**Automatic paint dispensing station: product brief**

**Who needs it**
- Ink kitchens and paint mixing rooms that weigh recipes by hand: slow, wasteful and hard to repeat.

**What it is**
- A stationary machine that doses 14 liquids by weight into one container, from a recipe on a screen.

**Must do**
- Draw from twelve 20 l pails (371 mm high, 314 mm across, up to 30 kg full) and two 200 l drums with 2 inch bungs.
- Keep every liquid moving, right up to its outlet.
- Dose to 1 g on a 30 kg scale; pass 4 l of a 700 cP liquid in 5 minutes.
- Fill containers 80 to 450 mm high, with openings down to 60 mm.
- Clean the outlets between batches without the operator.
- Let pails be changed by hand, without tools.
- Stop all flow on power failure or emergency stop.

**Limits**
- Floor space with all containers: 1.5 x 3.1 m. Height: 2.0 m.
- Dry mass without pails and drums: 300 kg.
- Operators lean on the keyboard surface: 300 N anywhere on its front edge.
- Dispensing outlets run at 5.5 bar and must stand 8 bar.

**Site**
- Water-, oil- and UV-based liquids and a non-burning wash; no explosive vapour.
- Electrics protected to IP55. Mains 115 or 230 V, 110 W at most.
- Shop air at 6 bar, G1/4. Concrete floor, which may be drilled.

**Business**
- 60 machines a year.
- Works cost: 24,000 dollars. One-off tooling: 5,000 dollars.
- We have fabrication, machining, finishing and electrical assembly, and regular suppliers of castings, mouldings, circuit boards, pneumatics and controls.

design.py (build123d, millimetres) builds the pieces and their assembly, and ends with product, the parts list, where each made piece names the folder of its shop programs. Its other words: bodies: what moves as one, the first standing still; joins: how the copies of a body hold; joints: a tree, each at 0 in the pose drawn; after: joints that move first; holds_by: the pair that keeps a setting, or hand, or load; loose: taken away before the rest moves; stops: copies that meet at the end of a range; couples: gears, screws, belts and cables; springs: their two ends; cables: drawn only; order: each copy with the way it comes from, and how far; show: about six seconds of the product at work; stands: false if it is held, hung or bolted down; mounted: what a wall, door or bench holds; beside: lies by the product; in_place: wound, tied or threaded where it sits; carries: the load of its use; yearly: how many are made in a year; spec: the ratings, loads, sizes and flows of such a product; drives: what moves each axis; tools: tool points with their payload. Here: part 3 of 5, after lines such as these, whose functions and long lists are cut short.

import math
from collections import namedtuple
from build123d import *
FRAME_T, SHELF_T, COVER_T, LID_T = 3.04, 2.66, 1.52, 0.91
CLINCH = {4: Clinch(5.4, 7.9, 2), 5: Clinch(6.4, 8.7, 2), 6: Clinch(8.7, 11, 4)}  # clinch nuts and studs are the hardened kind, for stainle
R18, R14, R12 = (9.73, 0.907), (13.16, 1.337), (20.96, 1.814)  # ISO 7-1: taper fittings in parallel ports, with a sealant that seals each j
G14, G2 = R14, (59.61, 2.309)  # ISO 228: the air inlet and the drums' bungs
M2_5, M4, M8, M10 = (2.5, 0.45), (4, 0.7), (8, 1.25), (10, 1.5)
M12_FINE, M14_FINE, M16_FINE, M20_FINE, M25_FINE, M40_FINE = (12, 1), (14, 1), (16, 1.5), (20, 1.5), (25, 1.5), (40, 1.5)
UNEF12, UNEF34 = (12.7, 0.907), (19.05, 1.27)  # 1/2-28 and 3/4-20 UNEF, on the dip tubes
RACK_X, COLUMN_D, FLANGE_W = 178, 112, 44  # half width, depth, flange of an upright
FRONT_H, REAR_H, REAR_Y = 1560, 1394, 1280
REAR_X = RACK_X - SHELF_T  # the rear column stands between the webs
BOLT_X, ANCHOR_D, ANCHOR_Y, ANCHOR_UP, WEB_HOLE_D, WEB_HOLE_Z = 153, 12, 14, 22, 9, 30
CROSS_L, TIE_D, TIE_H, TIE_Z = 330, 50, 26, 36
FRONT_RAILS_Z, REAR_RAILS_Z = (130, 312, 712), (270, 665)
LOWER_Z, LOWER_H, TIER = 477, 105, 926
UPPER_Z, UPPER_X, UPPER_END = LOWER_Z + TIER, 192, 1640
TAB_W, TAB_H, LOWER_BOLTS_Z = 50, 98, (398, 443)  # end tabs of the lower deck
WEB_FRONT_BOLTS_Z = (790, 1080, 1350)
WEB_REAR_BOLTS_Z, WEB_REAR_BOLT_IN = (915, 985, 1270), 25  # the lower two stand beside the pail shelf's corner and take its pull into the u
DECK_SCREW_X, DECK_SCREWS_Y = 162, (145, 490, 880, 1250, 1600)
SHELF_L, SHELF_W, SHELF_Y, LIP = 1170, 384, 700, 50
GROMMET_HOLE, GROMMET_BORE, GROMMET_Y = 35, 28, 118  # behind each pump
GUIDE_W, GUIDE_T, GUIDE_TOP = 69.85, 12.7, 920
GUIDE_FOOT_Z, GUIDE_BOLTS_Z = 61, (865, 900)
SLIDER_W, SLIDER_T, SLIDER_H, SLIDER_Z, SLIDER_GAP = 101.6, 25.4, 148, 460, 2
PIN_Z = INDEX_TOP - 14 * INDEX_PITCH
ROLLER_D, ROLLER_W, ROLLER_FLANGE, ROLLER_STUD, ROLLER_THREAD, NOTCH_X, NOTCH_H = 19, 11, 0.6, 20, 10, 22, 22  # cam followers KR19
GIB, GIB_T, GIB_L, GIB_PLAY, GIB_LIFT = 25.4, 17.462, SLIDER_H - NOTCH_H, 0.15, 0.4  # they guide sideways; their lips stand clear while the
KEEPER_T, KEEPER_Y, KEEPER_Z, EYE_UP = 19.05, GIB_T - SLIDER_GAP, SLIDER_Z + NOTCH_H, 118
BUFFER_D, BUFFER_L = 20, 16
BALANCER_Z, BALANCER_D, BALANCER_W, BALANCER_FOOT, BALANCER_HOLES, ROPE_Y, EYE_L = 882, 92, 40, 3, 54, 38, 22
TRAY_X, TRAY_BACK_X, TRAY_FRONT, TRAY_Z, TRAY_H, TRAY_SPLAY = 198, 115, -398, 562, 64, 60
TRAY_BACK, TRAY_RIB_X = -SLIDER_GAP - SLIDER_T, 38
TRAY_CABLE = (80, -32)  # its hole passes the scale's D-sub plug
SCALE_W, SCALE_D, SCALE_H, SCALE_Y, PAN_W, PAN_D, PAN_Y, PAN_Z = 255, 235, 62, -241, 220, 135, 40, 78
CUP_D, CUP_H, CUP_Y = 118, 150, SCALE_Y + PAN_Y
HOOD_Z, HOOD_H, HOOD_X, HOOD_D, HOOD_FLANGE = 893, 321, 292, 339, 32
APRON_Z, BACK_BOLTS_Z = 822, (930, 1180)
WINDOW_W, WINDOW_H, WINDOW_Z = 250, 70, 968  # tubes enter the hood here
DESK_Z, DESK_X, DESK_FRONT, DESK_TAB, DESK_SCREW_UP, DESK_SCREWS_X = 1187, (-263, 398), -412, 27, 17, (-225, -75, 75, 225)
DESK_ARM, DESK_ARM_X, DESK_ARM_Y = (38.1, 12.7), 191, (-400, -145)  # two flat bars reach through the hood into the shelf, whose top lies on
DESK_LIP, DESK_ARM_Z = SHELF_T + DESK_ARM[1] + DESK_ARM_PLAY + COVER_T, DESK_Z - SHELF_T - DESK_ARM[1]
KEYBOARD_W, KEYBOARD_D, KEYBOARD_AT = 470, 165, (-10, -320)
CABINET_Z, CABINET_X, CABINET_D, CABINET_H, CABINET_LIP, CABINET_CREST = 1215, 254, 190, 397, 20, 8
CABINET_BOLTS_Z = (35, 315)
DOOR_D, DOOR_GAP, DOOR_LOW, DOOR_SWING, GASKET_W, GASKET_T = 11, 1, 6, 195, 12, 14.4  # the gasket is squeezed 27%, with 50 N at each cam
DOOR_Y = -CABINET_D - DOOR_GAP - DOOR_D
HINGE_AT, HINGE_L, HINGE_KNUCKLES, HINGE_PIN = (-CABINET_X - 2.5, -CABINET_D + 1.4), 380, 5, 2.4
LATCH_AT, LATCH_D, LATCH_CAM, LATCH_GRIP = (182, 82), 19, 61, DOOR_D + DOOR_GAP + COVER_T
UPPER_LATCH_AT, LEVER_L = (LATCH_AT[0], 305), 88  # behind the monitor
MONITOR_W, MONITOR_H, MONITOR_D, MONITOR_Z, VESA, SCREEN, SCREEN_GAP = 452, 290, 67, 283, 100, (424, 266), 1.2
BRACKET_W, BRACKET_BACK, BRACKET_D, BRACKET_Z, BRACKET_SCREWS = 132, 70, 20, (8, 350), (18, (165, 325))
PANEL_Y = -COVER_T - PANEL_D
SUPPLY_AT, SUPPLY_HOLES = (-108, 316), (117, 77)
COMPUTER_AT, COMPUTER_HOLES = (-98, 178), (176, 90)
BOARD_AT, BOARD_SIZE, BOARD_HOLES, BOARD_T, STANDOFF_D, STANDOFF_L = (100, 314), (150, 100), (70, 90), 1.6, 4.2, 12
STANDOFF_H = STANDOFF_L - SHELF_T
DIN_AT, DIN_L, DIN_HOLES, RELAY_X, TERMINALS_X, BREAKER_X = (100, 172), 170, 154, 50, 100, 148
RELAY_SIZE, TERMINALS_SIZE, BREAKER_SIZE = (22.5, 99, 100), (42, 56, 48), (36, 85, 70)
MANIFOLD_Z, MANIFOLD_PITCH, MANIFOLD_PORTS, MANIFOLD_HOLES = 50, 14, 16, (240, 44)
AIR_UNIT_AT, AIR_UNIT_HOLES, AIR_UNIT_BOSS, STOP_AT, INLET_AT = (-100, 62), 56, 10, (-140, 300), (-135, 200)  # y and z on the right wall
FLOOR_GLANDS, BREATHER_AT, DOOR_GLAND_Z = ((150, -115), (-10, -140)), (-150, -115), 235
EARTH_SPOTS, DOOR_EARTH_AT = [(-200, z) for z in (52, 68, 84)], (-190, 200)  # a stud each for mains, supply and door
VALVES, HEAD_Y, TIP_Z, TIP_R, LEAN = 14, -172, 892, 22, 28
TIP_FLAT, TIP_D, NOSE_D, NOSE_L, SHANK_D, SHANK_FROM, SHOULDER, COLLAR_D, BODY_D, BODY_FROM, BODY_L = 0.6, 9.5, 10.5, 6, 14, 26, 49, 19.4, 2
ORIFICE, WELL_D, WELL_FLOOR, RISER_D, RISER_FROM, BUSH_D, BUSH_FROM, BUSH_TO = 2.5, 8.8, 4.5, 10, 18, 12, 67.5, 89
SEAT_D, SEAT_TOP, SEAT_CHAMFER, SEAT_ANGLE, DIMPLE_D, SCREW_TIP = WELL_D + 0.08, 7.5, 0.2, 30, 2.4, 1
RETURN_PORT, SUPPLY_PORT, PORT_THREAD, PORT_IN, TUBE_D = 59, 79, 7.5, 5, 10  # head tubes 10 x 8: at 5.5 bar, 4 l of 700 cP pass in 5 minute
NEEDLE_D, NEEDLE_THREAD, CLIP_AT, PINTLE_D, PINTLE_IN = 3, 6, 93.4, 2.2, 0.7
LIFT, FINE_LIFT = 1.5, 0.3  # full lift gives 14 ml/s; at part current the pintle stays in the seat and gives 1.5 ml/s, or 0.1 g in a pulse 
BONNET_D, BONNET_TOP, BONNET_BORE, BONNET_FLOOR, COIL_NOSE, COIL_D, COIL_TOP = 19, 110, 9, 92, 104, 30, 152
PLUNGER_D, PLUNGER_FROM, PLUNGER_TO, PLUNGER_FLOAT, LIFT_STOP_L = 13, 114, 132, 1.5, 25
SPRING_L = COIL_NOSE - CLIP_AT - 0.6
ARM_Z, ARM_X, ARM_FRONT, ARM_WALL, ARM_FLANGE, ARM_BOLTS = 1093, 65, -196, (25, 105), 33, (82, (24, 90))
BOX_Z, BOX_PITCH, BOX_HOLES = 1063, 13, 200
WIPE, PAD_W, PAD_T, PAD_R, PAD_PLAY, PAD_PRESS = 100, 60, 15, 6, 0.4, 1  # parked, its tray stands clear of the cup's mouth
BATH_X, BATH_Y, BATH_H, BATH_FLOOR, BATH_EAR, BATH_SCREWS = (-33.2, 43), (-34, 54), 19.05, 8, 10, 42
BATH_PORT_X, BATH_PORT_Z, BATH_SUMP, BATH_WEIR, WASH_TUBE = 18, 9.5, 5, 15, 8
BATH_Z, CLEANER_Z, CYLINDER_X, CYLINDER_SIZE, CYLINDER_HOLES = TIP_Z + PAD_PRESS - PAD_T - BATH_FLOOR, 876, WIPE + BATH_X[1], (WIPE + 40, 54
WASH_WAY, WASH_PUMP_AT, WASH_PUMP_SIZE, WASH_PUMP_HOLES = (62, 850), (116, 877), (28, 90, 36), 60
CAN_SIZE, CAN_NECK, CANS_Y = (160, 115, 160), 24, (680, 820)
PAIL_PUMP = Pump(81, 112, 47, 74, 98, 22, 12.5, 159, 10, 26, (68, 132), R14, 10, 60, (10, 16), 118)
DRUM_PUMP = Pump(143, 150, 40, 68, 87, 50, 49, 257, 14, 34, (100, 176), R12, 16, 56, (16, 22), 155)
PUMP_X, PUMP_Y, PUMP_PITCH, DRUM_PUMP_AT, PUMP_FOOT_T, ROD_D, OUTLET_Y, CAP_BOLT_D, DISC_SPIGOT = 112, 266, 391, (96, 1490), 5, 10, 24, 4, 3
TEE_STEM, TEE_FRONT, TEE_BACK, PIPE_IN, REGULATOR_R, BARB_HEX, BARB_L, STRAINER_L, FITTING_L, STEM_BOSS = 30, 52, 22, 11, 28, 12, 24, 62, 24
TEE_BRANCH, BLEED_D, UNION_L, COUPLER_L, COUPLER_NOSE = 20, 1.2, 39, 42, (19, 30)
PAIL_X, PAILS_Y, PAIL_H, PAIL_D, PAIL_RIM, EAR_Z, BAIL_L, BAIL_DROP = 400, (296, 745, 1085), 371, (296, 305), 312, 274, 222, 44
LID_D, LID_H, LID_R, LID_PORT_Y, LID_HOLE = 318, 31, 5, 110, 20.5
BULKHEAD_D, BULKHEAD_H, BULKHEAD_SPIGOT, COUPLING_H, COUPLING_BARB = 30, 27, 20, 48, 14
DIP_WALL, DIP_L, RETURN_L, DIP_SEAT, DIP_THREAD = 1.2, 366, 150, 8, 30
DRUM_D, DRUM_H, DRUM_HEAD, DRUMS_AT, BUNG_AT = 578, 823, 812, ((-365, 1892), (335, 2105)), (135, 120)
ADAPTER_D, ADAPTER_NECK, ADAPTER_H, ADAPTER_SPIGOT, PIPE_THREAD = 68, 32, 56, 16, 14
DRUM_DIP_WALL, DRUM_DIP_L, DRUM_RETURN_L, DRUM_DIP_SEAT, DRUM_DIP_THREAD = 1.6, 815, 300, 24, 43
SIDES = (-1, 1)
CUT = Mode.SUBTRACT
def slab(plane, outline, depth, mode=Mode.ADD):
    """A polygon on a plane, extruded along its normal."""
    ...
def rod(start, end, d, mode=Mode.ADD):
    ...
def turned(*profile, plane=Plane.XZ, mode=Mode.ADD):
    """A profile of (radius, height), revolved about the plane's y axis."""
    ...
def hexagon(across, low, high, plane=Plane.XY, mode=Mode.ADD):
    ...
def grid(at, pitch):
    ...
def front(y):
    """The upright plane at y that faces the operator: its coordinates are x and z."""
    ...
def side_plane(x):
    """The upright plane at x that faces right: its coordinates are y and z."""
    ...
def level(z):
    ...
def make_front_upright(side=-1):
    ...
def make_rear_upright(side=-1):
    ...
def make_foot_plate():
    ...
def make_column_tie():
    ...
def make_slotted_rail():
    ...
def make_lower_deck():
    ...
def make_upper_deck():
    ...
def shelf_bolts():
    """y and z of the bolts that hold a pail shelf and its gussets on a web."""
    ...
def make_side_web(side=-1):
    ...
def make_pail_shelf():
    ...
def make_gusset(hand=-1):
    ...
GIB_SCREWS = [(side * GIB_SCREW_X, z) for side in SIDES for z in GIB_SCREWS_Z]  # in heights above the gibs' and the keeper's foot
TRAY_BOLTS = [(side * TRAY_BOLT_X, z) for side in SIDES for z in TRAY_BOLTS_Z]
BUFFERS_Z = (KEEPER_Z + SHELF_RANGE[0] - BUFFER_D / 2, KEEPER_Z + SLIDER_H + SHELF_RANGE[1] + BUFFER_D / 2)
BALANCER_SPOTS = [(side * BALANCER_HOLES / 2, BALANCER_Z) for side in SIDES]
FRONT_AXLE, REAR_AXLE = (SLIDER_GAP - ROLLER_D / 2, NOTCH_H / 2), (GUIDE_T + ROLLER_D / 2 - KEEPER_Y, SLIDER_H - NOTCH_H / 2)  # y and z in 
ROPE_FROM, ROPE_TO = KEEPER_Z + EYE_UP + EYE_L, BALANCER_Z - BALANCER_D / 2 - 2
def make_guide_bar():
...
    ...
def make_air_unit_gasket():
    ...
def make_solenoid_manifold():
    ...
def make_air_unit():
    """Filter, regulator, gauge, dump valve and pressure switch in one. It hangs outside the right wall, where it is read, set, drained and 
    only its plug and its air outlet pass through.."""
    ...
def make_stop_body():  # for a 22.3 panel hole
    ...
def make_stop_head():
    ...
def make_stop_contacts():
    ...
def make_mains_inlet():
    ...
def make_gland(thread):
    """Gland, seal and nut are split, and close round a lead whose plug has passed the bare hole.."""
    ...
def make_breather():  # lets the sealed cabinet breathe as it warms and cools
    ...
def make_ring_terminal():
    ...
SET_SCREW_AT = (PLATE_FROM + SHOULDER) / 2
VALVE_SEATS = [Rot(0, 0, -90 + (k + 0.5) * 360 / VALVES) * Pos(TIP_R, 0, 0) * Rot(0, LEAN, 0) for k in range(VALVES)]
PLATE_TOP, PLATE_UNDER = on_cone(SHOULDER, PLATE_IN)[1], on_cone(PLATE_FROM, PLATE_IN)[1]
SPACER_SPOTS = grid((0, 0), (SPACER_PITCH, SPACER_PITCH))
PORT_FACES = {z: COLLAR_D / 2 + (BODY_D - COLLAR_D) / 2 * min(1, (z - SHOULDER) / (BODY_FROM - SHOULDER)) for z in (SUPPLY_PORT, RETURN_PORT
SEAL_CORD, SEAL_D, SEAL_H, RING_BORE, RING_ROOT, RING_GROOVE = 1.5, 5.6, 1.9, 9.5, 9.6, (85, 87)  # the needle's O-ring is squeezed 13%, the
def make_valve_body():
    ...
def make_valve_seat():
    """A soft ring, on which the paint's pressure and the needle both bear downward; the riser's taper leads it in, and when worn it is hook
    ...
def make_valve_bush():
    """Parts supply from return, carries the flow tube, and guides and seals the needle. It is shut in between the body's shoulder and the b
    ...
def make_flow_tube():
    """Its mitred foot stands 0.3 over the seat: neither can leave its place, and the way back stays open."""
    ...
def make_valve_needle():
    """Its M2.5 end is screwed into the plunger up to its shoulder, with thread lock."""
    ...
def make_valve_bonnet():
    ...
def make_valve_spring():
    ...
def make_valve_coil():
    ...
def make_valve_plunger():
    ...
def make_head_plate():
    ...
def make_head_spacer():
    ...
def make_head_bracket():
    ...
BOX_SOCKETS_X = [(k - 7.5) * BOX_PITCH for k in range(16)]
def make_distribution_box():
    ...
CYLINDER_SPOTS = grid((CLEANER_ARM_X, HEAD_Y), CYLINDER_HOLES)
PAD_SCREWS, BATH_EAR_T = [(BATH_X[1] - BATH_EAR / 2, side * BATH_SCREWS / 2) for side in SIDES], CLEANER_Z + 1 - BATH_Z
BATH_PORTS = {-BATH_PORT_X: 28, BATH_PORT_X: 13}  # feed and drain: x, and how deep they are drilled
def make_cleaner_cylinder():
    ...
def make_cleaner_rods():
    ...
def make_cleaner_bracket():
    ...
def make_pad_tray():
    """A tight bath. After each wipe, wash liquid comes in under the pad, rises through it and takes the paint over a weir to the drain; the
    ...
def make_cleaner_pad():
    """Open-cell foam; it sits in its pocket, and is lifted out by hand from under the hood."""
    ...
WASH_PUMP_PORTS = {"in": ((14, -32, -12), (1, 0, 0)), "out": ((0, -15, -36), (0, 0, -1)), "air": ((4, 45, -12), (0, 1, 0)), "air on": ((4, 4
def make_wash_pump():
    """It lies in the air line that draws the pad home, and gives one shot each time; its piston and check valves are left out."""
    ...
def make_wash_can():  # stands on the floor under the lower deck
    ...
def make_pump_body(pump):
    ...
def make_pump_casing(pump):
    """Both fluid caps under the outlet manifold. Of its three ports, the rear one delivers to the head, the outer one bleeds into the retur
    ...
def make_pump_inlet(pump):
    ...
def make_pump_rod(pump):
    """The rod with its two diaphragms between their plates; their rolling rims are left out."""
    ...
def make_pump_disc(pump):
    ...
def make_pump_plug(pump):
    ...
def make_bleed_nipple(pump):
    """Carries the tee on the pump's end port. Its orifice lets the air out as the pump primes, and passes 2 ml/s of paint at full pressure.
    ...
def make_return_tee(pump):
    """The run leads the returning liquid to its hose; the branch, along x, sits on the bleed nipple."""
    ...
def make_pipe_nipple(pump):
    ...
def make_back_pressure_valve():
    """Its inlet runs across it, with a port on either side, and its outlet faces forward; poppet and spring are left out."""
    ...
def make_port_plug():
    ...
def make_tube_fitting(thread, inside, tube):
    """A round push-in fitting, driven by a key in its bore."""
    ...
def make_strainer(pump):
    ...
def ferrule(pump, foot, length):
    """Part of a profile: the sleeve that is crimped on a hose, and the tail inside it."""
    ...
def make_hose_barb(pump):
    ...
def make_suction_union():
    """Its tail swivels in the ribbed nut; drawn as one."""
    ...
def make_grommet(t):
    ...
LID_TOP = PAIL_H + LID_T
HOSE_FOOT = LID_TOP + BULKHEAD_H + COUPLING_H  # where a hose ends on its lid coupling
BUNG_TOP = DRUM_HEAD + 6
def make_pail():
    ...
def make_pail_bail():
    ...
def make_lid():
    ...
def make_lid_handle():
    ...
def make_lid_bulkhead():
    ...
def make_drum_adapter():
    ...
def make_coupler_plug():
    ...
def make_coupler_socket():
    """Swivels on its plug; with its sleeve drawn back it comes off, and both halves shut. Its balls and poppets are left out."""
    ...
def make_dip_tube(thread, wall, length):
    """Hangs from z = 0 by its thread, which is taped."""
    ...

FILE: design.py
def make_lid_coupling():
    r = R14[0] / 2
    with BuildPart() as coupling:
        turned((3.5, -PIPE_IN), (r, -PIPE_IN), (r, 0), (13, 0), (13, 13), (9, 21), (9, 28), (10, 28), (10, COUPLING_H - 3), *ferrule(PAIL_PUMP, COUPLING_H, COUPLING_BARB))
        rod((0, 8, 38), (0, 13, 38), 10)
        with BuildSketch(level(COUPLING_H + 3)):  # the ferrule is two bands, with a bridge between them
            Circle(PAIL_PUMP.hose[1])
            Circle(PAIL_PUMP.hose[1] / 2 - 1, mode=CUT)
            Rectangle(3, PAIL_PUMP.hose[1], align=(Align.CENTER, Align.MIN), mode=CUT)
        extrude(amount=4, mode=CUT)
    return coupling.part


def make_coupling_lever():
    with BuildPart() as lever:
        with BuildSketch(Plane((0, 16, 38), x_dir=(math.cos(math.radians(35)), 0, math.sin(math.radians(35))), z_dir=(0, -1, 0))):
            SlotCenterPoint((33, 0), (66, 0), 10)
        extrude(amount=3)
    return lever.part

def make_drum():
    r = DRUM_D / 2 - 4
    hoops = [point for z in (60, 275, 485, 720) for point in ((r, z - 12), (r + 4, z - 3), (r + 4, z + 3), (r, z + 12))]
    with BuildPart() as drum:
        turned((0, 10), (r - 3, 10), (r - 3, 0), (r + 3, 0), (r + 3, 8), (r, 11), *hoops, (r, DRUM_H - 11), (r + 3, DRUM_H - 8), (r + 3, DRUM_H), (r - 3, DRUM_H), (r - 3, DRUM_HEAD), (0, DRUM_HEAD),
               (0, DRUM_HEAD - 1.2), (r - 1.2, DRUM_HEAD - 1.2), (r - 1.2, 11.2), (0, 11.2))
        for side in SIDES:
            x, y = side * BUNG_AT[0], side * BUNG_AT[1]
            rod((x, y, BUNG_TOP - ADAPTER_SPIGOT), (x, y, BUNG_TOP), ADAPTER_D + 2)
            rod((x, y, BUNG_TOP - ADAPTER_SPIGOT), (x, y, BUNG_TOP), G2[0], CUT)
    return drum.part


def hose_ends(station):
    """Where the suction and the return hose end on their container."""
    if station.pump is PAIL_PUMP:
        return [Vector(station.vessel[0], station.vessel[1] + end * LID_PORT_Y, station.z - LOWER_Z + HOSE_FOOT) for end in SIDES]
    return [Vector(station.vessel[0] + end * station.side * BUNG_AT[0], station.vessel[1] - end * BUNG_AT[1], BUNG_TOP + ADAPTER_H + COUPLER_L) for end in SIDES]


def hose_corners(station, returns):
    """The legs along which a suction or return hose hangs, around the middle of its pump's foot."""
    pump, end = station.pump, hose_ends(station)[returns] - Vector(station.x, station.y, station.z)
    x, y, z, tee = abs(end.X), end.Y, end.Z, pump.end + TEE_STEM
    start = (tee, -TEE_FRONT - BARB_HEX, pump.outlet) if returns else (pump.end + (UNION_L if pump is PAIL_PUMP else BARB_HEX), 0, pump.inlet)
    if pump is DRUM_PUMP and returns:
        corners = [(tee, -142, pump.outlet), (190, -122, 118), (x, y, -165)]
    elif pump is DRUM_PUMP:
        corners = [(225, 0, pump.inlet), (x, y, -125)]
    elif returns:
        corners = [(tee, -122, pump.outlet), (185, -128, 126), (x, y, 66)]
    else:
        corners = [(x - 18 if abs(y) > 60 else x - 100, 0, pump.inlet), (x, y, pump.inlet)]
    return [Vector(station.side * a, b, c) for a, b, c in (start, *corners, (x, y, z))]


def make_hose(station, returns):
    points, (bore, outside) = hose_corners(station, returns), station.pump.hose
    legs = [b - a for a, b in zip(points, points[1:])]
    ways, last = [leg.normalized() for leg in legs], len(legs) - 1
    room = [leg.length - BARB_L - 2 if k in (0, last) else leg.length - 2 for k, leg in enumerate(legs)]  # it is straight on its barbs
    with BuildPart() as hose:
        with BuildLine() as path:
            here, used = points[0], 0
            for k in range(1, last + 1):
                reach = min(room[k - 1] - used, room[k] if k == last else room[k] / 2, math.inf if returns or station.pump is DRUM_PUMP else 24)
                Line(here, points[k] - ways[k - 1] * reach)
                here, used = TangentArc(points[k] - ways[k - 1] * reach, points[k] + ways[k] * reach, tangent=ways[k - 1]) @ 1, reach
            Line(here, points[-1])
        with BuildSketch(Plane(points[0], z_dir=ways[0])):
            Circle(outside / 2)
            Circle(bore / 2, mode=CUT)
        sweep(path=path.wire())
    return hose.part


# ---------------------------------------------------------------- standard parts

def shank(d, length):
    turned((0, -length), (d / 2 - 0.1 * d, -length), (d / 2, 0.1 * d - length), (d / 2, 0), (0, 0))


def make_hex_bolt(length):  # ISO 4017 M8
    with BuildPart() as bolt:
        shank(8, length)
        hexagon(13, 0, 5.3)
    return bolt.part


def make_floor_anchor():  # wedge anchor M10 x 80
    r = M10[0] / 2
    with BuildPart() as anchor:  # its end in the concrete is left out
        turned((0, 0), (r, 0), (r, ANCHOR_UP - 1), (r - 1, ANCHOR_UP), (0, ANCHOR_UP))
    return anchor.part


def make_cap_screw(d, length):  # ISO 4762
    head, key = {4: (7, 3), 6: (10, 5)}[d]
    with BuildPart() as screw:
        shank(d, length)
        turned((0, 0), (head / 2, 0), (head / 2, 0.9 * d), (head / 2 - 0.1 * d, d), (0, d))
        hexagon(key, 0.45 * d, d, mode=CUT)
    return screw.part


def make_button_screw(d, length):  # ISO 7380
    head, high, key = {3: (5.7, 1.65, 2), 4: (7.6, 2.2, 2.5), 5: (9.5, 2.75, 3), 6: (10.5, 3.3, 4)}[d]
    with BuildPart() as screw:
        shank(d, length)
        turned((0, 0), (head / 2, 0), (head / 2, 0.15 * high), (0.42 * head, 0.55 * high), (0.24 * head, high), (0, high))
        hexagon(key, 0.3 * high, high, mode=CUT)
    return screw.part


def make_set_screw(length):  # ISO 4026 M4
    with BuildPart() as screw:
        shank(4, length)
        hexagon(2, -2.5, 0, mode=CUT)
    return screw.part


def make_point_screw(length):  # ISO 4027 M4
    with BuildPart() as screw:
        turned((0, -length), (SCREW_TIP / 2, -length), (2, 2 - SCREW_TIP / 2 - length), (2, 0), (0, 0))
        hexagon(2, -2.5, 0, mode=CUT)
    return screw.part


def make_nut(d, across, high, collar=0):
    with BuildPart() as nut:
        hexagon(across, 0, high)
        if collar:
            turned((0, high), (0.47 * across, high), (0.4 * across, high + collar), (0, high + collar))
        rod((0, 0, 0), (0, 0, high + collar), d, CUT)
    return nut.part


def make_clinch_nut(d):
    hole, body, high = CLINCH[d]
    with BuildPart() as nut:
        turned((d / 2, -0.9), (hole / 2, -0.9), (hole / 2, 0), (body / 2, 0), (body / 2, high), (d / 2, high))
    return nut.part


def make_stud():  # M5 x 12, pressed in
    with BuildPart() as stud:
        turned((0, 0), (2.5, 0), (2.5, 11.4), (1.9, 12), (0, 12))
    return stud.part


def make_board_standoff():  # M3 x 12, pressed in
    with BuildPart() as standoff:
        turned((1.5, 0), (STANDOFF_D / 2, 0), (STANDOFF_D / 2, STANDOFF_L), (1.5, STANDOFF_L))
    return standoff.part


def make_needle_clip():  # DIN 6799 2.3
    with BuildPart() as clip:
        turned((1.15, 0), (3, 0), (3, 0.6), (1.15, 0.6))
        slab(Plane.XY, [(0, -0.97), (0.7, -0.97), (3, -1.3), (3, 1.3), (0.7, 0.97), (0, 0.97)], 0.6, CUT)
    return clip.part


def make_o_ring(bore):
    with BuildPart() as ring:
        Torus((bore + SEAL_CORD) / 2, SEAL_CORD / 2)
    return ring.part


def make_washer(bore, outside, t=1):
    with BuildPart() as washer:
        turned((bore / 2, 0), (outside / 2, 0), (outside / 2, t), (bore / 2, t))
    return washer.part


# ---------------------------------------------------------------- where everything stands

Station = namedtuple("Station", "pump side k x y z vessel")
STATIONS = ([Station(PAIL_PUMP, side, k, side * PUMP_X, PUMP_Y + k * PUMP_PITCH, z, (side * PAIL_X, y)) for z in (LOWER_Z, UPPER_Z) for side in SIDES for k, y in enumerate(PAILS_Y)]
            + [Station(DRUM_PUMP, side, len(PAILS_Y), side * DRUM_PUMP_AT[0], DRUM_PUMP_AT[1], UPPER_Z, drum) for side, drum in zip(SIDES, DRUMS_AT)])
SMALL, LARGE = STATIONS[:12], STATIONS[12:]
UP, DOWN, LEFT, RIGHT, FORWARD, BACK = (0, 0, 1), (0, 0, -1), (-1, 0, 0), (1, 0, 0), (0, -1, 0), (0, 1, 0)
TURN = Rot(0, 0, 180)


def facing(point, way):
    return Plane(point, z_dir=way).location


def on(plane, spots, flip=False):
    return [plane.location * Pos(*spot) * Rot(180 * flip, 0, 0) for spot in spots]


def behind(places, grip):
    """Nuts for these bolts."""
    return [place * Pos(0, 0, -grip) * Rot(180, 0, 0) for place in places]


def pumps(stations):
    return [Pos(s.x, s.y, s.z) for s in stations]


def both_ends(stations):
    return [place * turn for place in pumps(stations) for turn in (Pos(), TURN)]


def tee_at(s):
    return Vector(s.x + s.side * (s.pump.end + TEE_STEM), s.y, s.z + s.pump.outlet)


def pump_tails(s):
    """The tails of the suction and of the return hose."""
    return [facing((s.x + s.side * s.pump.end, s.y, s.z + s.pump.inlet), (s.side, 0, 0)), facing(tee_at(s) - Vector(0, TEE_FRONT, 0), FORWARD)]


def end_port(s, side):
    return facing((s.x + side * (s.pump.end + STEM_BOSS), s.y, s.z + s.pump.outlet), (side, 0, 0))


HOOD, CABINET, HEAD, SCALE = Pos(0, 0, HOOD_Z), Pos(0, 0, CABINET_Z), Pos(0, HEAD_Y, TIP_Z), Pos(0, SCALE_Y, TRAY_Z)
in_cabinet = lambda plane: Plane(CABINET * plane.location)
HOOD_FRONT, WALL, PANEL, RIGHT_WALL = Plane(HOOD * HOOD_FACE.location), in_cabinet(front(-COVER_T)), in_cabinet(front(PANEL_Y)), in_cabinet(side_plane(CABINET_X))
DOOR_FACE, FLOOR = in_cabinet(front(DOOR_Y)), level(CABINET_Z)
MONITOR = DOOR_FACE.location * Pos(0, MONITOR_Z, BRACKET_D)
LATCH, STOP, INLET = DOOR_FACE.location * Pos(*LATCH_AT), RIGHT_WALL.location * Pos(*STOP_AT), RIGHT_WALL.location * Pos(*INLET_AT)
UPPER_LATCH = DOOR_FACE.location * Pos(*UPPER_LATCH_AT)
HINGE = Pos(*HINGE_AT, CABINET_Z + (CABINET_H + DOOR_LOW) / 2)
AIR_UNIT, SUPPLY = RIGHT_WALL.location * Pos(*AIR_UNIT_AT), PANEL.location * Pos(*SUPPLY_AT)
BOX, INDEX, CYLINDER = front(-SHELF_T).location * Pos(0, BOX_Z), facing((0, TRAY_BACK, PIN_Z), FORWARD), Pos(CYLINDER_X, HEAD_Y, CLEANER_Z)
TRAY_GROMMET = facing((TRAY_CABLE[0], TRAY_BACK - SHELF_T, TRAY_Z + TRAY_CABLE[1]), FORWARD)
PAD_TRAY, WASH_PUMP, WASH_GROMMET = Pos(WIPE, HEAD_Y, BATH_Z), front(0).location * Pos(*WASH_PUMP_AT), front(-SHELF_T).location * Pos(*WASH_WAY)
SLIDER, KEEPER = Pos(0, -SLIDER_GAP, SLIDER_Z), Pos(0, KEEPER_Y, KEEPER_Z)
rollers = [plate * facing((side * NOTCH_X, *axle), (side, 0, 0)) for plate, axle in ((SLIDER, FRONT_AXLE), (KEEPER, REAR_AXLE)) for side in SIDES]
buffers = on(front(GUIDE_T), [(0, z) for z in BUFFERS_Z], flip=True)
wash_fittings = [PAD_TRAY * facing((x, BATH_Y[1], BATH_PORT_Z), BACK) for x in BATH_PORTS]
feet = [Pos(side * (x - (FLANGE_W + FRAME_T) / 2), y + COLUMN_D / 2) for x, y in ((RACK_X, 0), (REAR_X, REAR_Y)) for side in SIDES]
anchors = [place * Pos(0, ANCHOR_Y) for place in feet]
valves = [HEAD * seat for seat in VALVE_SEATS]
pails = [Pos(*s.vessel, s.z - LOWER_Z) for s in SMALL]
pails_turned = [place * Rot(0, 0, 180 * (k == 1)) for k, place in enumerate(pails)]
lid_ports = [place * Pos(0, end * LID_PORT_Y, LID_TOP) for place in pails for end in SIDES]
couplings = [place * Pos(0, 0, BULKHEAD_H) * Rot(0, 0, 180 * (place.position.X > 0)) for place in lid_ports]
bungs = [Pos(end.X, end.Y, BUNG_TOP) for s in LARGE for end in hose_ends(s)]
regulators = [Pos(tee_at(s) + Vector(0, s.pump.back, 0)) for s in STATIONS]
regulator_fittings = [facing(place.position - Vector(s.side * REGULATOR_R, 0, 0), (-s.side, 0, 0)) for s, place in zip(STATIONS, regulators)]
plugs = [facing(place.position + Vector(s.side * REGULATOR_R, 0, 0), (s.side, 0, 0)) for s, place in zip(STATIONS, regulators)]
strainers = [facing((s.x, s.y + OUTLET_Y, s.z + s.pump.outlet), BACK) for s in STATIONS]
tees = [Pos(tee_at(s)) * Rot(0, 180 * (s.side > 0), 0) for s in STATIONS]
nipples = [facing(tee_at(s) + Vector(0, TEE_BACK - PIPE_IN, 0), BACK) for s in STATIONS]
bleeds, pump_plugs = [end_port(s, s.side) for s in STATIONS], [end_port(s, -s.side) for s in STATIONS]
unions, small_barbs = zip(*map(pump_tails, SMALL))
large_barbs, couplers = [place for s in LARGE for place in pump_tails(s)], [place * Pos(0, 0, ADAPTER_H) for place in bungs]
valve_fittings = [place * Pos(r, 0, z) * Rot(0, 90, 0) for place in valves for z, r in PORT_FACES.items()]
valve_screws = [place * Pos(SHANK_D / 2 - 0.02 - (DIMPLE_D - SCREW_TIP) / 2 + 8, 0, SET_SCREW_AT) * Rot(0, 90, 0) for place in valves]
glands, (BREATHER,), (DOOR_GLAND,) = on(FLOOR, FLOOR_GLANDS, flip=True), on(FLOOR, [BREATHER_AT], flip=True), on(DOOR_FACE.offset(-COVER_T), [(0, DOOR_GLAND_Z)], flip=True)
gland_nuts, lock_nuts = behind(glands, COVER_T), behind([INLET, BREATHER], COVER_T)
both_x = lambda heights: [(side * BOLT_X, z) for side in SIDES for z in heights]

deck_bolts = on(front(COLUMN_D + FRAME_T), both_x(LOWER_BOLTS_Z), flip=True) + on(front(REAR_Y - FRAME_T), both_x(LOWER_BOLTS_Z))
web_bolts = on(front(COLUMN_D + SHELF_T), both_x(WEB_FRONT_BOLTS_Z), flip=True) + [facing((side * RACK_X, REAR_Y + WEB_REAR_BOLT_IN, z), (side, 0, 0)) for side in SIDES for z in WEB_REAR_BOLTS_Z]
shelf_screws = [facing((side * (RACK_X + SHELF_T), y, z), (side, 0, 0)) for side in SIDES for y, z in shelf_bolts()]
back_bolts, arm_bolts, cabinet_bolts = on(front(-SHELF_T), both_x(BACK_BOLTS_Z)), on(front(-2 * SHELF_T), ARM_SCREWS), on(WALL.offset(1), both_x(CABINET_BOLTS_Z))
deck_nuts, web_nuts, shelf_nuts = behind(deck_bolts, 2 * FRAME_T), behind(web_bolts, FRAME_T + SHELF_T), behind(shelf_screws, 2 * SHELF_T)
back_nuts, arm_nuts, cabinet_nuts = behind(back_bolts, FRAME_T + SHELF_T), behind(arm_bolts, 2 * SHELF_T), behind(cabinet_bolts, 1 + FRAME_T + COVER_T)
cabinet_rings, bracket_washers = on(WALL, both_x(CABINET_BOLTS_Z)), on(DOOR_FACE.offset(-COVER_T), BRACKET_SPOTS, flip=True)
guide_bolts = on(front(-SHELF_T), [(0, z) for z in GUIDE_BOLTS_Z])
tray_bolts = on(front(TRAY_BACK - SHELF_T), [(x, TRAY_Z + z) for x, z in TRAY_BOLTS])
guide_screws = (on(front(GUIDE_T + FRAME_T), [(0, GUIDE_FOOT_Z)], flip=True) + on(front(KEEPER_Y + KEEPER_T + 3), [(0, KEEPER_Z + EYE_UP)], flip=True)
                + on(front(GUIDE_T + BALANCER_FOOT), BALANCER_SPOTS, flip=True))
gib_screws, buffer_screws = on(front(KEEPER_Y + KEEPER_T), [(x, KEEPER_Z + z) for x, z in GIB_SCREWS], flip=True), [place * Pos(0, 0, BUFFER_L) for place in buffers]
deck_screws = on(level(UPPER_Z), [(side * DECK_SCREW_X, y) for side in SIDES for y in DECK_SCREWS_Y])
pump_screws = [Pos(x, y, s.z + PUMP_FOOT_T) for s in STATIONS for x, y in grid((s.x, s.y), s.pump.feet)]
head_spots = [(x, HEAD_Y + y) for x, y in SPACER_SPOTS]
plate_screws, spacer_screws = on(level(TIP_Z + PLATE_UNDER), head_spots, flip=True), on(level(ARM_Z + SHELF_T), head_spots)
cleaner_screws = on(front(-2 * SHELF_T), CLEANER_SCREWS)
cylinder_screws = on(level(CLEANER_Z + CYLINDER_SIZE[2] + SHELF_T), CYLINDER_SPOTS)
pad_screws, wash_screws = [PAD_TRAY * place for place in on(Plane.XY, PAD_SCREWS, flip=True)], on(front(-SHELF_T), WASH_PUMP_SPOTS)
box_screws = on(front(0), [(side * BOX_HOLES / 2, BOX_Z) for side in SIDES], flip=True)
hood_screws = on(front(0), [(x, HOOD_Z + z) for x, z in BACK_SCREWS], flip=True)
desk_screws, bracket_screws = on(HOOD_FRONT.offset(SHELF_T), DESK_SCREWS), [place * Pos(0, 0, 1) for place in bracket_washers]
clinch_nuts = behind(hood_screws, SHELF_T + COVER_T) + behind(bracket_washers, 2 * COVER_T)
frame_clinch_nuts = behind(pump_screws, PUMP_FOOT_T + FRAME_T) + behind(deck_screws, FRAME_T + SHELF_T) + behind(cleaner_screws, 2 * SHELF_T)
air_screws = on(WALL.offset(-COVER_T), grid((0, MANIFOLD_Z), MANIFOLD_HOLES), flip=True) + on(RIGHT_WALL.offset(-COVER_T), AIR_UNIT_SPOTS, flip=True)
monitor_screws = on(DOOR_FACE.offset(BRACKET_D - COVER_T), grid((0, MONITOR_Z), (VESA, VESA)), flip=True)
studs = on(WALL.offset(-COVER_T), PANEL_STUD_SPOTS + EARTH_SPOTS) + on(DOOR_FACE, [DOOR_EARTH_AT], flip=True)
earth_terminals = [place * Pos(0, 0, COVER_T) for place in studs[4:]]
stud_nuts = [place * Pos(0, 0, COVER_T + SHELF_T) for place in studs[:4]] + [place * Pos(0, 0, 1) for place in earth_terminals]
panel_screws = on(PANEL.offset(2), grid(COMPUTER_AT, COMPUTER_HOLES)) + on(PANEL.offset(1), DIN_SPOTS)
supply_screws = on(PANEL.offset(-SHELF_T), grid(SUPPLY_AT, SUPPLY_HOLES), flip=True)
panel_nuts = on(PANEL.offset(-SHELF_T), grid(COMPUTER_AT, COMPUTER_HOLES) + DIN_SPOTS, flip=True)
standoffs, board_screws = on(PANEL.offset(-SHELF_T), STANDOFF_SPOTS), on(PANEL.offset(STANDOFF_H + BOARD_T), STANDOFF_SPOTS)

if __name__ == "__main__":
    each = lambda places, piece: [place * piece for place in places]
    assembly = Compound(children=[
        Pos(-RACK_X, 0, 0) * make_front_upright(-1),  # Front upright left-1
        Pos(RACK_X, 0, 0) * make_front_upright(1),  # Front upright right-1
        Pos(-REAR_X, REAR_Y, 0) * make_rear_upright(-1),  # Rear upright left-1
        Pos(REAR_X, REAR_Y, 0) * make_rear_upright(1),  # Rear upright right-1
        *each(feet, make_foot_plate()),  # Foot plate
        *each(anchors, make_floor_anchor()),  # Floor anchor
        *each([place * Pos(0, 0, FRAME_T) for place in anchors], make_washer(10.5, 20, 2)),  # Anchor washer
        *each([place * Pos(0, 0, FRAME_T + 2) for place in anchors], make_nut(10, 16, 8.4)),  # Anchor nut
        *each([Pos(0, y + FRAME_T, TIE_Z) for y in (0, REAR_Y)], make_column_tie()),  # Column tie
        *each([Pos(0, COLUMN_D - FRAME_T, z) for z in FRONT_RAILS_Z] + [Pos(0, REAR_Y + FRAME_T, z) * TURN for z in REAR_RAILS_Z], make_slotted_rail()),  # Slotted rail
        Pos(0, 0, LOWER_Z) * make_lower_deck(),  # Lower deck-1
        Pos(0, 0, UPPER_Z) * make_upper_deck(),  # Upper deck-1
        Pos(-RACK_X, 0, 0) * make_side_web(-1),  # Side web left-1
        Pos(RACK_X, 0, 0) * make_side_web(1),  # Side web right-1
        *each([Pos(-RACK_X, SHELF_Y, TIER), Pos(RACK_X, SHELF_Y, TIER) * TURN], make_pail_shelf()),  # Pail shelf
        *each([Pos(-RACK_X, SHELF_Y - SHELF_L / 2, TIER), Pos(RACK_X, SHELF_Y + SHELF_L / 2, TIER) * TURN], make_gusset(-1)),  # Gusset right
        *each([Pos(-RACK_X, SHELF_Y + SHELF_L / 2, TIER), Pos(RACK_X, SHELF_Y - SHELF_L / 2, TIER) * TURN], make_gusset(1)),  # Gusset left
        *each(deck_bolts + web_bolts + shelf_screws + back_bolts + arm_bolts + cabinet_bolts, make_hex_bolt(20)),  # Frame bolt
        *each(deck_nuts + web_nuts + shelf_nuts + back_nuts + arm_nuts + cabinet_nuts, make_nut(8, 13, 6.8, 2.4)),  # Frame nut
        *each(deck_screws + cleaner_screws + desk_screws, make_button_screw(6, 12)),  # Deck screw with thread lock
        *each(frame_clinch_nuts, make_clinch_nut(6)),  # Frame clinch nut
        *each([Pos(s.x, s.y + GROMMET_Y, s.z) for s in STATIONS], make_grommet(FRAME_T)),  # Deck grommet

        Pos() * make_guide_bar(),  # Guide bar-1
        Pos(0, GUIDE_T, TIE_Z) * make_guide_foot(),  # Guide foot-1
        *each(guide_screws + spacer_screws, make_cap_screw(6, 12)),  # Short cap screw
        SLIDER * make_slider_plate(),  # Slider plate-1
        *each([Pos(side * SLIDER_W / 2, -SLIDER_GAP, KEEPER_Z + GIB_L / 2) * Rot(0, 180 * (side < 0), 0) for side in SIDES], make_slider_gib()),  # Slider gib
        KEEPER * make_slider_keeper(),  # Slider keeper-1
        *each(gib_screws, make_cap_screw(6, 50)),  # Gib screw with thread lock
        *each(rollers, make_roller_stud()),  # Roller stud
        *each(rollers, make_roller()),  # Roller
        *each(buffers, make_shelf_buffer()),  # Shelf buffer
        *each(buffer_screws, make_cap_screw(6, 25)),  # Buffer screw with thread lock
        Pos(0, GUIDE_T, BALANCER_Z) * make_balancer(),  # Balancer-1
        Pos(0, ROPE_Y, ROPE_FROM) * make_balancer_rope(),  # Balancer rope-1
        KEEPER * Pos(0, KEEPER_T, EYE_UP) * make_rope_eye(),  # Rope eye-1
        INDEX * make_index_body(),  # Index plunger body-1
        INDEX * make_index_pin(),  # Index plunger pin-1
        Pos(0, 0, TRAY_Z) * make_tray_frame(),  # Tray frame-1
        Pos(0, 0, TRAY_Z) * make_tray_top(),  # Tray top-1
        *each([Pos(side * TRAY_RIB_X, 0, TRAY_Z) for side in SIDES], make_tray_rib()),  # Tray rib
        *each([TRAY_GROMMET, WASH_GROMMET], make_grommet(SHELF_T)),  # Cable grommet
        *each(tray_bolts + guide_bolts, make_hex_bolt(16)),  # Short bolt with thread lock
        SCALE * make_scale_case(),  # Scale case-1
        SCALE * make_load_cell(),  # Scale load cell-1
        SCALE * make_scale_pan(),  # Scale pan-1
        SCALE * make_scale_keypad(),  # Scale keypad-1
        Pos(0, CUP_Y, TRAY_Z + PAN_Z) * make_cup(),  # Cup-1

        Pos() * make_back_plate(),  # Back plate-1
        *each([Pos(side * DESK_GUSSET_X, 0, 0) for side in SIDES], make_keyboard_shelf_gusset()),  # Keyboard shelf gusset
        *each([Pos(side * DESK_ARM_X, 0, DESK_ARM_Z) for side in SIDES], make_keyboard_shelf_arm()),  # Keyboard shelf arm
        Pos(0, 0, WINDOW_Z) * make_window_trim(),  # Window trim-1
        HOOD * make_hood(),  # Hood-1
        HOOD * BAR_SEAT * make_hood_bar(),  # Hood bar-1
        HOOD * make_keyboard_shelf(),  # Keyboard shelf-1
        Pos(0, 0, DESK_Z - DESK_LIP) * make_keyboard_shelf_floor(),  # Keyboard shelf floor-1
        Pos(*KEYBOARD_AT, DESK_Z) * make_keyboard(),  # Keyboard-1
        *each(hood_screws, make_button_screw(5, 8)),  # Hood screw
        *each(clinch_nuts, make_clinch_nut(5)),  # Clinch nut

        CABINET * make_cabinet_shell(),  # Cabinet shell-1
        CABINET * make_cabinet_end(True),  # Cabinet floor-1
        CABINET * Pos(0, 0, CABINET_H) * Rot(0, 180, 0) * make_cabinet_end(),  # Cabinet roof-1
        CABINET * make_door(),  # Door-1
        Pos(0, DOOR_Y + COVER_T, HINGE.position.Z) * make_door_gasket(),  # Door gasket-1
        HINGE * make_hinge_leaf(False),  # Hinge fixed leaf-1
        HINGE * make_hinge_leaf(True),  # Hinge door leaf-1
        HINGE * make_hinge_pin(),  # Hinge pin-1
        LATCH * make_latch_barrel(),  # Latch barrel-1
        LATCH * make_latch_knob(),  # Latch knob-1
        LATCH * make_latch_cam(),  # Latch cam-1
        *each(behind([LATCH], COVER_T), make_nut(LATCH_D, 24, 4)),  # Latch nut
        UPPER_LATCH * make_latch_barrel(),  # Upper latch barrel-1
        UPPER_LATCH * make_latch_lever(),  # Upper latch lever-1
        UPPER_LATCH * make_latch_cam(),  # Upper latch cam-1
        *each(behind([UPPER_LATCH], COVER_T), make_nut(LATCH_D, 24, 4)),  # Upper latch nut
        CABINET * Pos(0, DOOR_Y, 0) * make_monitor_bracket(),  # Monitor bracket-1
        *each(bracket_screws, make_button_screw(5, 8)),  # Bracket screw with thread lock
        *each(bracket_washers, make_washer(5.3, 10)),  # Sealing washer
        *each(cabinet_rings, make_washer(8.2, 11.9)),  # Sealing ring
        MONITOR * make_monitor(),  # Monitor case-1
        MONITOR * make_monitor_screen(),  # Monitor screen-1
        CABINET * Pos(0, PANEL_Y, 0) * make_mounting_panel(),  # Mounting panel-1
        *each(panel_nuts, make_clinch_nut(4)),  # Panel clinch nut
        *each(studs, make_stud()),  # Stud
        *each(stud_nuts, make_nut(5, 8, 4.7)),  # Stud nut
        *each(earth_terminals, make_ring_terminal()),  # Earth ring terminal
        PANEL.location * Pos(*BOARD_AT, STANDOFF_H) * make_controller_board(),  # Controller board-1
        *each(standoffs, make_board_standoff()),  # Board standoff
        *each(supply_screws + board_screws, make_button_screw(3, 6)),  # Board screw
        SUPPLY * make_power_supply(),  # Power supply-1
        SUPPLY * make_terminal_cover(),  # Terminal cover-1

        PANEL.location * Pos(*COMPUTER_AT) * make_computer(),  # Computer-1
        PANEL.location * Pos(*DIN_AT) * make_din_rail(),  # DIN rail-1
        PANEL.location * Pos(RELAY_X, DIN_AT[1]) * make_din_unit(*RELAY_SIZE, 4),  # Safety relay-1
        PANEL.location * Pos(TERMINALS_X, DIN_AT[1]) * make_din_unit(*TERMINALS_SIZE, 8),  # Terminal block-1
        PANEL.location * Pos(BREAKER_X, DIN_AT[1]) * make_din_unit(*BREAKER_SIZE, 2),  # Circuit breaker-1
        *each(panel_screws + monitor_screws + box_screws + cylinder_screws + wash_screws, make_button_screw(4, 8)),  # Unit screw
        WALL.location * Pos(0, MANIFOLD_Z) * make_solenoid_manifold(),  # Solenoid manifold-1
        AIR_UNIT * make_air_unit(),  # Air service unit-1
        WALL.location * Pos(0, MANIFOLD_Z) * make_manifold_gasket(),  # Manifold gasket-1
        AIR_UNIT * make_air_unit_gasket(),  # Air unit gasket-1
        *each(air_screws, make_button_screw(5, 10)),  # Air unit screw
        STOP * make_stop_body(),  # Emergency stop body-1
        STOP * make_stop_head(),  # Emergency stop head-1
        STOP * make_stop_contacts(),  # Emergency stop contacts-1
        INLET * make_mains_inlet(),  # Mains inlet-1
        BREATHER * make_breather(),  # Breather-1
        *each(glands, make_gland(M40_FINE)),  # Cable gland
        *each(gland_nuts, make_nut(M40_FINE[0], 48, 6)),  # Gland nut
        DOOR_GLAND * make_gland(M25_FINE),  # Door gland-1
        *each(behind([DOOR_GLAND], COVER_T), make_nut(M25_FINE[0], 32, 6)),  # Door gland nut
        *each(lock_nuts + behind(lid_ports, LID_T), make_nut(M20_FINE[0], 26, 6)),  # Lock nut

        Pos(0, 0, ARM_Z) * make_head_bracket(),  # Head bracket-1
        HEAD * make_head_plate(),  # Head plate-1
        *each(on(level(TIP_Z + PLATE_TOP), head_spots), make_head_spacer()),  # Head spacer
        *each(plate_screws, make_cap_screw(6, 25)),  # Head screw
        *each(valves, make_valve_body()),  # Valve body
        *each(valves, make_valve_seat()),  # Valve seat
        *each(valves, make_valve_bush()),  # Valve bush
        *each(valves, make_flow_tube()),  # Flow tube
        *each([place * Pos(0, 0, BUSH_TO - SEAL_H / 2) for place in valves], make_o_ring(NEEDLE_D)),  # Needle seal
        *each([place * Pos(0, 0, sum(RING_GROOVE) / 2) for place in valves], make_o_ring(RING_BORE)),  # Bush seal
        *each(valves, make_valve_bonnet()),  # Valve bonnet
        *each(valves, make_valve_needle()),  # Valve needle
        *each([place * Pos(0, 0, CLIP_AT) for place in valves], make_needle_clip()),  # Needle clip
        *each([place * Pos(0, 0, COIL_NOSE - SPRING_L) for place in valves], make_valve_spring()),  # Valve spring
        *each(valves, make_valve_coil()),  # Solenoid coil
        *each(valves, make_valve_plunger()),  # Solenoid plunger
        *each([place * Pos(0, 0, PLUNGER_TO + LIFT + LIFT_STOP_L) for place in valves], make_set_screw(LIFT_STOP_L)),  # Lift stop screw
        *each([place * Pos(0, 0, COIL_TOP) for place in valves], make_nut(4, 7, 2.2)),  # Lift stop nut
        *each(valve_fittings, make_tube_fitting(R18, PORT_IN, TUBE_D)),  # Valve fitting
        *each(valve_screws, make_point_screw(8)),  # Valve set screw with thread lock
        BOX * make_distribution_box(),  # Distribution box-1
        Pos(0, 0, CLEANER_Z + CYLINDER_SIZE[2]) * make_cleaner_bracket(),  # Cleaner bracket-1
        CYLINDER * make_cleaner_cylinder(),  # Cleaner cylinder-1
        CYLINDER * make_cleaner_rods(),  # Cleaner rods-1
        PAD_TRAY * make_pad_tray(),  # Pad tray-1
        *each(pad_screws, make_button_screw(4, 12)),  # Pad screw with thread lock
        PAD_TRAY * Pos(0, 0, BATH_FLOOR) * make_cleaner_pad(),  # Cleaner pad-1
        *each(wash_fittings, make_tube_fitting(R18, PORT_IN, WASH_TUBE)),  # Wash fitting
        WASH_PUMP * make_wash_pump(),  # Wash pump-1
        *each([Pos(0, y) for y in CANS_Y], make_wash_can()),  # Wash can

        *each(pumps(SMALL), make_pump_body(PAIL_PUMP)),  # Pail pump body
        *each(pumps(SMALL), make_pump_casing(PAIL_PUMP)),  # Pail pump casing
        *each([place * Rot(0, 0, 180 * (s.side > 0)) for s, place in zip(SMALL, pumps(SMALL))], make_pump_inlet(PAIL_PUMP)),  # Pail pump inlet manifold
        *each(pumps(SMALL), make_pump_rod(PAIL_PUMP)),  # Pail pump rod
        *each(both_ends(SMALL), make_pump_disc(PAIL_PUMP)),  # Pail pump disc
        *each(pumps(LARGE), make_pump_body(DRUM_PUMP)),  # Drum pump body
        *each(pumps(LARGE), make_pump_casing(DRUM_PUMP)),  # Drum pump casing
        *each([place * Rot(0, 0, 180 * (s.side > 0)) for s, place in zip(LARGE, pumps(LARGE))], make_pump_inlet(DRUM_PUMP)),  # Drum pump inlet manifold
        *each(pumps(LARGE), make_pump_rod(DRUM_PUMP)),  # Drum pump rod
        *each(both_ends(LARGE), make_pump_disc(DRUM_PUMP)),  # Drum pump disc
        *each(pump_screws, make_cap_screw(6, 12)),  # Pump screw with thread lock
        *each(pump_plugs[:12], make_pump_plug(PAIL_PUMP)),  # Pail pump plug
        *each(pump_plugs[12:], make_pump_plug(DRUM_PUMP)),  # Drum pump plug
        *each(bleeds[:12], make_bleed_nipple(PAIL_PUMP)),  # Pail bleed nipple
        *each(bleeds[12:], make_bleed_nipple(DRUM_PUMP)),  # Drum bleed nipple
        *each(tees[:12], make_return_tee(PAIL_PUMP)),  # Pail return tee
        *each(tees[12:], make_return_tee(DRUM_PUMP)),  # Drum return tee
        *each(nipples[:12], make_pipe_nipple(PAIL_PUMP)),  # Short nipple
        *each(nipples[12:], make_pipe_nipple(DRUM_PUMP)),  # Long nipple
        *each(regulators[:12], make_back_pressure_valve()),  # Pail back pressure valve
        *each(regulators[12:], make_back_pressure_valve()),  # Drum back pressure valve
        *each(plugs, make_port_plug()),  # Port plug
        *each(regulator_fittings, make_tube_fitting(R12, PIPE_IN, TUBE_D)),  # Return fitting
        *each(strainers[:12], make_strainer(PAIL_PUMP)),  # Strainer
        *each(strainers[12:], make_strainer(DRUM_PUMP)),  # Drum strainer
        *each(unions, make_suction_union()),  # Suction union
        *each(small_barbs, make_hose_barb(PAIL_PUMP)),  # Small hose barb
        *each(large_barbs, make_hose_barb(DRUM_PUMP)),  # Large hose barb

        *each(pails_turned, make_pail()),  # Pail
        *each([place * Pos(0, 0, EAR_Z) * Rot(BAIL_DROP, 0, 0) for place in pails_turned], make_pail_bail()),  # Pail bail
        *each([place * Pos(0, 0, PAIL_H) for place in pails], make_lid()),  # Lid
        *each([place * Pos(0, 0, LID_TOP) for place in pails], make_lid_handle()),  # Lid handle
        *each(lid_ports, make_lid_bulkhead()),  # Lid bulkhead
        *each([place * Pos(0, 0, DIP_SEAT) for place in lid_ports[::2]], make_dip_tube(UNEF12, DIP_WALL, DIP_L)),  # Pail dip tube
        *each([place * Pos(0, 0, DIP_SEAT) for place in lid_ports[1::2]], make_dip_tube(UNEF12, DIP_WALL, RETURN_L)),  # Pail return tube
        *each(couplings, make_lid_coupling()),  # Lid coupling
        *each(couplings, make_coupling_lever()),  # Coupling lever
        *each([Pos(*s.vessel) * Rot(0, 0, 0 if s.side < 0 else 180 - 2 * math.degrees(math.atan2(BUNG_AT[1], BUNG_AT[0]))) for s in LARGE], make_drum()),  # Drum
        *each(bungs, make_drum_adapter()),  # Drum adapter
        *each(couplers, make_coupler_plug()),  # Drum coupler plug
        *each(couplers, make_coupler_socket()),  # Drum coupler socket
        *each([place * Pos(0, 0, DRUM_DIP_SEAT) for place in bungs[::2]], make_dip_tube(UNEF34, DRUM_DIP_WALL, DRUM_DIP_L)),  # Drum dip tube
        *each([place * Pos(0, 0, DRUM_DIP_SEAT) for place in bungs[1::2]], make_dip_tube(UNEF34, DRUM_DIP_WALL, DRUM_RETURN_L)),  # Drum return tube
        *each(pumps(SMALL[0::6]), make_hose(SMALL[0], False)),  # Suction hose left front
        *each(pumps(SMALL[1::6]), make_hose(SMALL[1], False)),  # Suction hose left middle
        *each(pumps(SMALL[2::6]), make_hose(SMALL[2], False)),  # Suction hose left rear
        *each(pumps(SMALL[3::6]), make_hose(SMALL[3], False)),  # Suction hose right front
        *each(pumps(SMALL[4::6]), make_hose(SMALL[4], False)),  # Suction hose right middle
        *each(pumps(SMALL[5::6]), make_hose(SMALL[5], False)),  # Suction hose right rear
        *each(pumps(LARGE[:1]), make_hose(LARGE[0], False)),  # Suction hose left drum
        *each(pumps(LARGE[1:]), make_hose(LARGE[1], False)),  # Suction hose right drum
        *each(pumps(SMALL[0::6]), make_hose(SMALL[0], True)),  # Return hose left front
        *each(pumps(SMALL[1::6]), make_hose(SMALL[1], True)),  # Return hose left middle
        *each(pumps(SMALL[2::6]), make_hose(SMALL[2], True)),  # Return hose left rear
        *each(pumps(SMALL[3::6]), make_hose(SMALL[3], True)),  # Return hose right front
        *each(pumps(SMALL[4::6]), make_hose(SMALL[4], True)),  # Return hose right middle
        *each(pumps(SMALL[5::6]), make_hose(SMALL[5], True)),  # Return hose right rear
        *each(pumps(LARGE[:1]), make_hose(LARGE[0], True)),  # Return hose left drum
        *each(pumps(LARGE[1:]), make_hose(LARGE[1], True)),  # Return hose right drum
    ])


# ---------------------------------------------------------------- tubes and cables

def run(d, finish, *points):
    """A tube or cable along straight legs, with its corners rounded; a point may be (body, point) if it isn't on the frame."""
    bodies, points = zip(*[(p[0], Vector(p[1])) if isinstance(p, tuple) and isinstance(p[0], str) else ("frame", Vector(p)) for p in points])
    legs = [b - a for a, b in zip(points, points[1:])]
    ways = [leg.normalized() for leg in legs]
    turns = [0, *(math.tan(math.radians(a.get_angle(b)) / 2) for a, b in zip(ways, ways[1:])), 0]
    room = [(leg.length - 2) / max(a + b, 0.01) for leg, a, b in zip(legs, turns, turns[1:])]
    through = [[bodies[0], points[0], ways[0]]]
    for k in range(1, len(legs)):
        reach = max(turns[k] * min(4.5 * d, room[k - 1], room[k]), 0.5)
        through += [[bodies[k], points[k] - ways[k - 1] * reach, ways[k - 1]], [bodies[k], points[k] + ways[k] * reach, ways[k]]]
    return {"d": d, "finish": finish, "through": through + [[bodies[-1], points[-1], ways[-1]]]}


def at(place, x=0, y=0, z=0):
    return (place * Pos(x, y, z)).position


def lane(s):
    """A circuit's valve, counted from the rear of the head on the circuit's own side."""
    return s.k + len(PAILS_Y) * (s.z == UPPER_Z)


def valve_of(s):
    return VALVES // 2 + lane(s) if s.side < 0 else VALVES // 2 - 1 - lane(s)


def from_lower_deck(n, hole, layer):
    """From a grommet, under the lower deck and into the left upright, in which the tubes rise side by side."""
    k = 2 * (len(PAILS_Y) - 1 - n % len(PAILS_Y)) + n // len(PAILS_Y)
    x, y, z, rise = -83 + 12 * k, 30 + (TUBE_D + 0.3) * k, LOWER_Z - 48 - 12 * layer, -146 - 11 * layer
    return [(*hole, z), (x, hole[1] - 150, z), (x, y, z), (rise, y, z)]


def head_tube(n, s, returns):
    j, port = lane(s), valve_fittings[2 * valve_of(s) + returns]
    x, z = s.side * (14 + 16 * j), WINDOW_Z + 12 - 24 * returns
    hole = (s.x + 8 * s.side, s.y + GROMMET_Y) if returns else (s.x, s.y + GROMMET_Y + 8)
    start = at(regulator_fittings[n], z=FITTING_L - 1) if returns else at(strainers[n], z=STRAINER_L - 1)
    points = [start, (hole[0], start.Y, start.Z), (*hole, start.Z - 100)] if returns and s.pump is DRUM_PUMP else [start, (*hole, start.Z)]
    if s.z == LOWER_Z:
        points += from_lower_deck(n, hole, 1 - returns)
        points += [(*points[-1][:2], z), (x, points[-1][1], z)]
    else:
        under, drop = UPPER_Z - 55 - 24 * s.k - 12 * returns, 170 + 12 * returns
        points += [(*hole, under), (x, hole[1] - 110, under), (x, drop, under), (x, drop, z)]
    elbow = at(port, z=FITTING_L + 38 + 10 * (j == 2))
    around = [(s.side * (138 + 12 * j), -125, z)] * (j > 4) + [(s.side * (138 + 12 * j), elbow.Y + 15, z - 30)] * (j > 2)
    return run(TUBE_D, "black plastic", *points, (x, -32 if j > 1 else 0, z), *around, elbow, at(port, z=FITTING_L - 1))


def air_tube(n, s):
    hole, port, z = (s.x, s.y + GROMMET_Y - 8), MANIFOLD_X[n], CABINET_Z + MANIFOLD_Z
    points = [(s.x, s.y + s.pump.flange / 2 + 5, s.z + s.pump.axis + 16), (*hole, s.z + s.pump.axis + 16)]
    if s.z == LOWER_Z:
        points += from_lower_deck(n, hole, 2)
        points += [(*points[-1][:2], z), (port, points[-1][1], z)]
    else:
        points += [(*hole, z - 8 * s.k), (port, 230, z)]
    return run(6, "black plastic", *points, (port, 7, z))


def valve_lead(s):
    place, x, z = valves[valve_of(s)], BOX_SOCKETS_X[VALVES // 2 + lane(s) if s.side > 0 else VALVES // 2 - 1 - lane(s)], BOX_Z - 6
    knee = at(place, -36, 0, COIL_TOP - 12)
    return run(4.5, "grey rubber", at(place, -COIL_D / 2 - 2, 0, COIL_TOP - 12), knee, (knee.X, knee.Y, z), (x, knee.Y + 30, z), (x, -SHELF_T - 38, z))


def wash_port(name, off=0):
    place, way = WASH_PUMP_PORTS[name]
    return at(WASH_PUMP, *(Vector(place) + Vector(way) * (6 + off)))


def cleaner_lines():
    y, z, top, high = HEAD_Y + CYLINDER_SIZE[1] / 2, CLEANER_Z + 9, WINDOW_Z + 25, CABINET_Z + MANIFOLD_Z
    home, out, rise = CYLINDER_X + 14, CYLINDER_X + CYLINDER_SIZE[0] - 10, lambda valve, low: [(valve, 96, low), (valve, 96, high), (valve, 7, high)]
    lines = [run(6, "black plastic", (home, y + 11, z), (home, y + 30, z), (132, y + 58, z), (132, y + 58, top), (106, -40, top), wash_port("air", top - wash_port("air").Z), wash_port("air")),
             run(6, "black plastic", wash_port("air on"), wash_port("air on", 110), *rise(MANIFOLD_X[14], top + 110)),
             run(6, "black plastic", (out, y + 11, z), (out, y + 40, z), (146, y + 76, z), (146, y + 76, top), (MANIFOLD_X[15], -32, top), *rise(MANIFOLD_X[15], top))]
    for k, switch in enumerate((28, CYLINDER_SIZE[0] - 26)):
        x, socket = CYLINDER_X + switch, BOX_SOCKETS_X[14 + k]
        lines.append(run(4, "grey rubber", (x, y + 4, z + 10), (x, y + 20 + 6 * k, z + 10), (136 + 12 * k, y + 40 + 4 * k, z + 10), (138 + 12 * k, y + 44, BOX_Z - 6), (socket, -75, BOX_Z - 6), (socket, -SHELF_T - 38, BOX_Z - 6)))
    return lines


def wash_lines():
    """From the first can through the pump to the pad's tray, and falling all the way from there to the second; they go down behind the right upright's front flange."""
    (x, z), corner, cap = WASH_WAY, RACK_X - 11, CAN_SIZE[2] + CAN_NECK
    feed, drain = [[("cleaner", at(place, z=FITTING_L + off)) for off in (-1, 20)] for place in wash_fittings]
    to_can = lambda y, aside, can, end: [(corner, y, LOWER_Z - 45), (90 + aside, 110, LOWER_Z - 85), (0, can, LOWER_Z - 100), (0, can, end)]
    return [run(WASH_TUBE, "black plastic", wash_port("in"), (corner, *tuple(wash_port("in"))[1:]), *to_can(wash_port("in").Y, -12, CANS_Y[0], 8)),
            run(WASH_TUBE, "black plastic", *feed, (x - 6, -26, z + 6), (x - 6, wash_port("out", 40).Y, z + 6), wash_port("out", 40), wash_port("out")),
            run(WASH_TUBE, "black plastic", *drain, (x + 6, -26, z - 2), (x + 6, 54, z - 6), (corner, 54, z - 14), (corner, 22, z - 70), *to_can(22, 0, CANS_Y[1], cap - 30))]
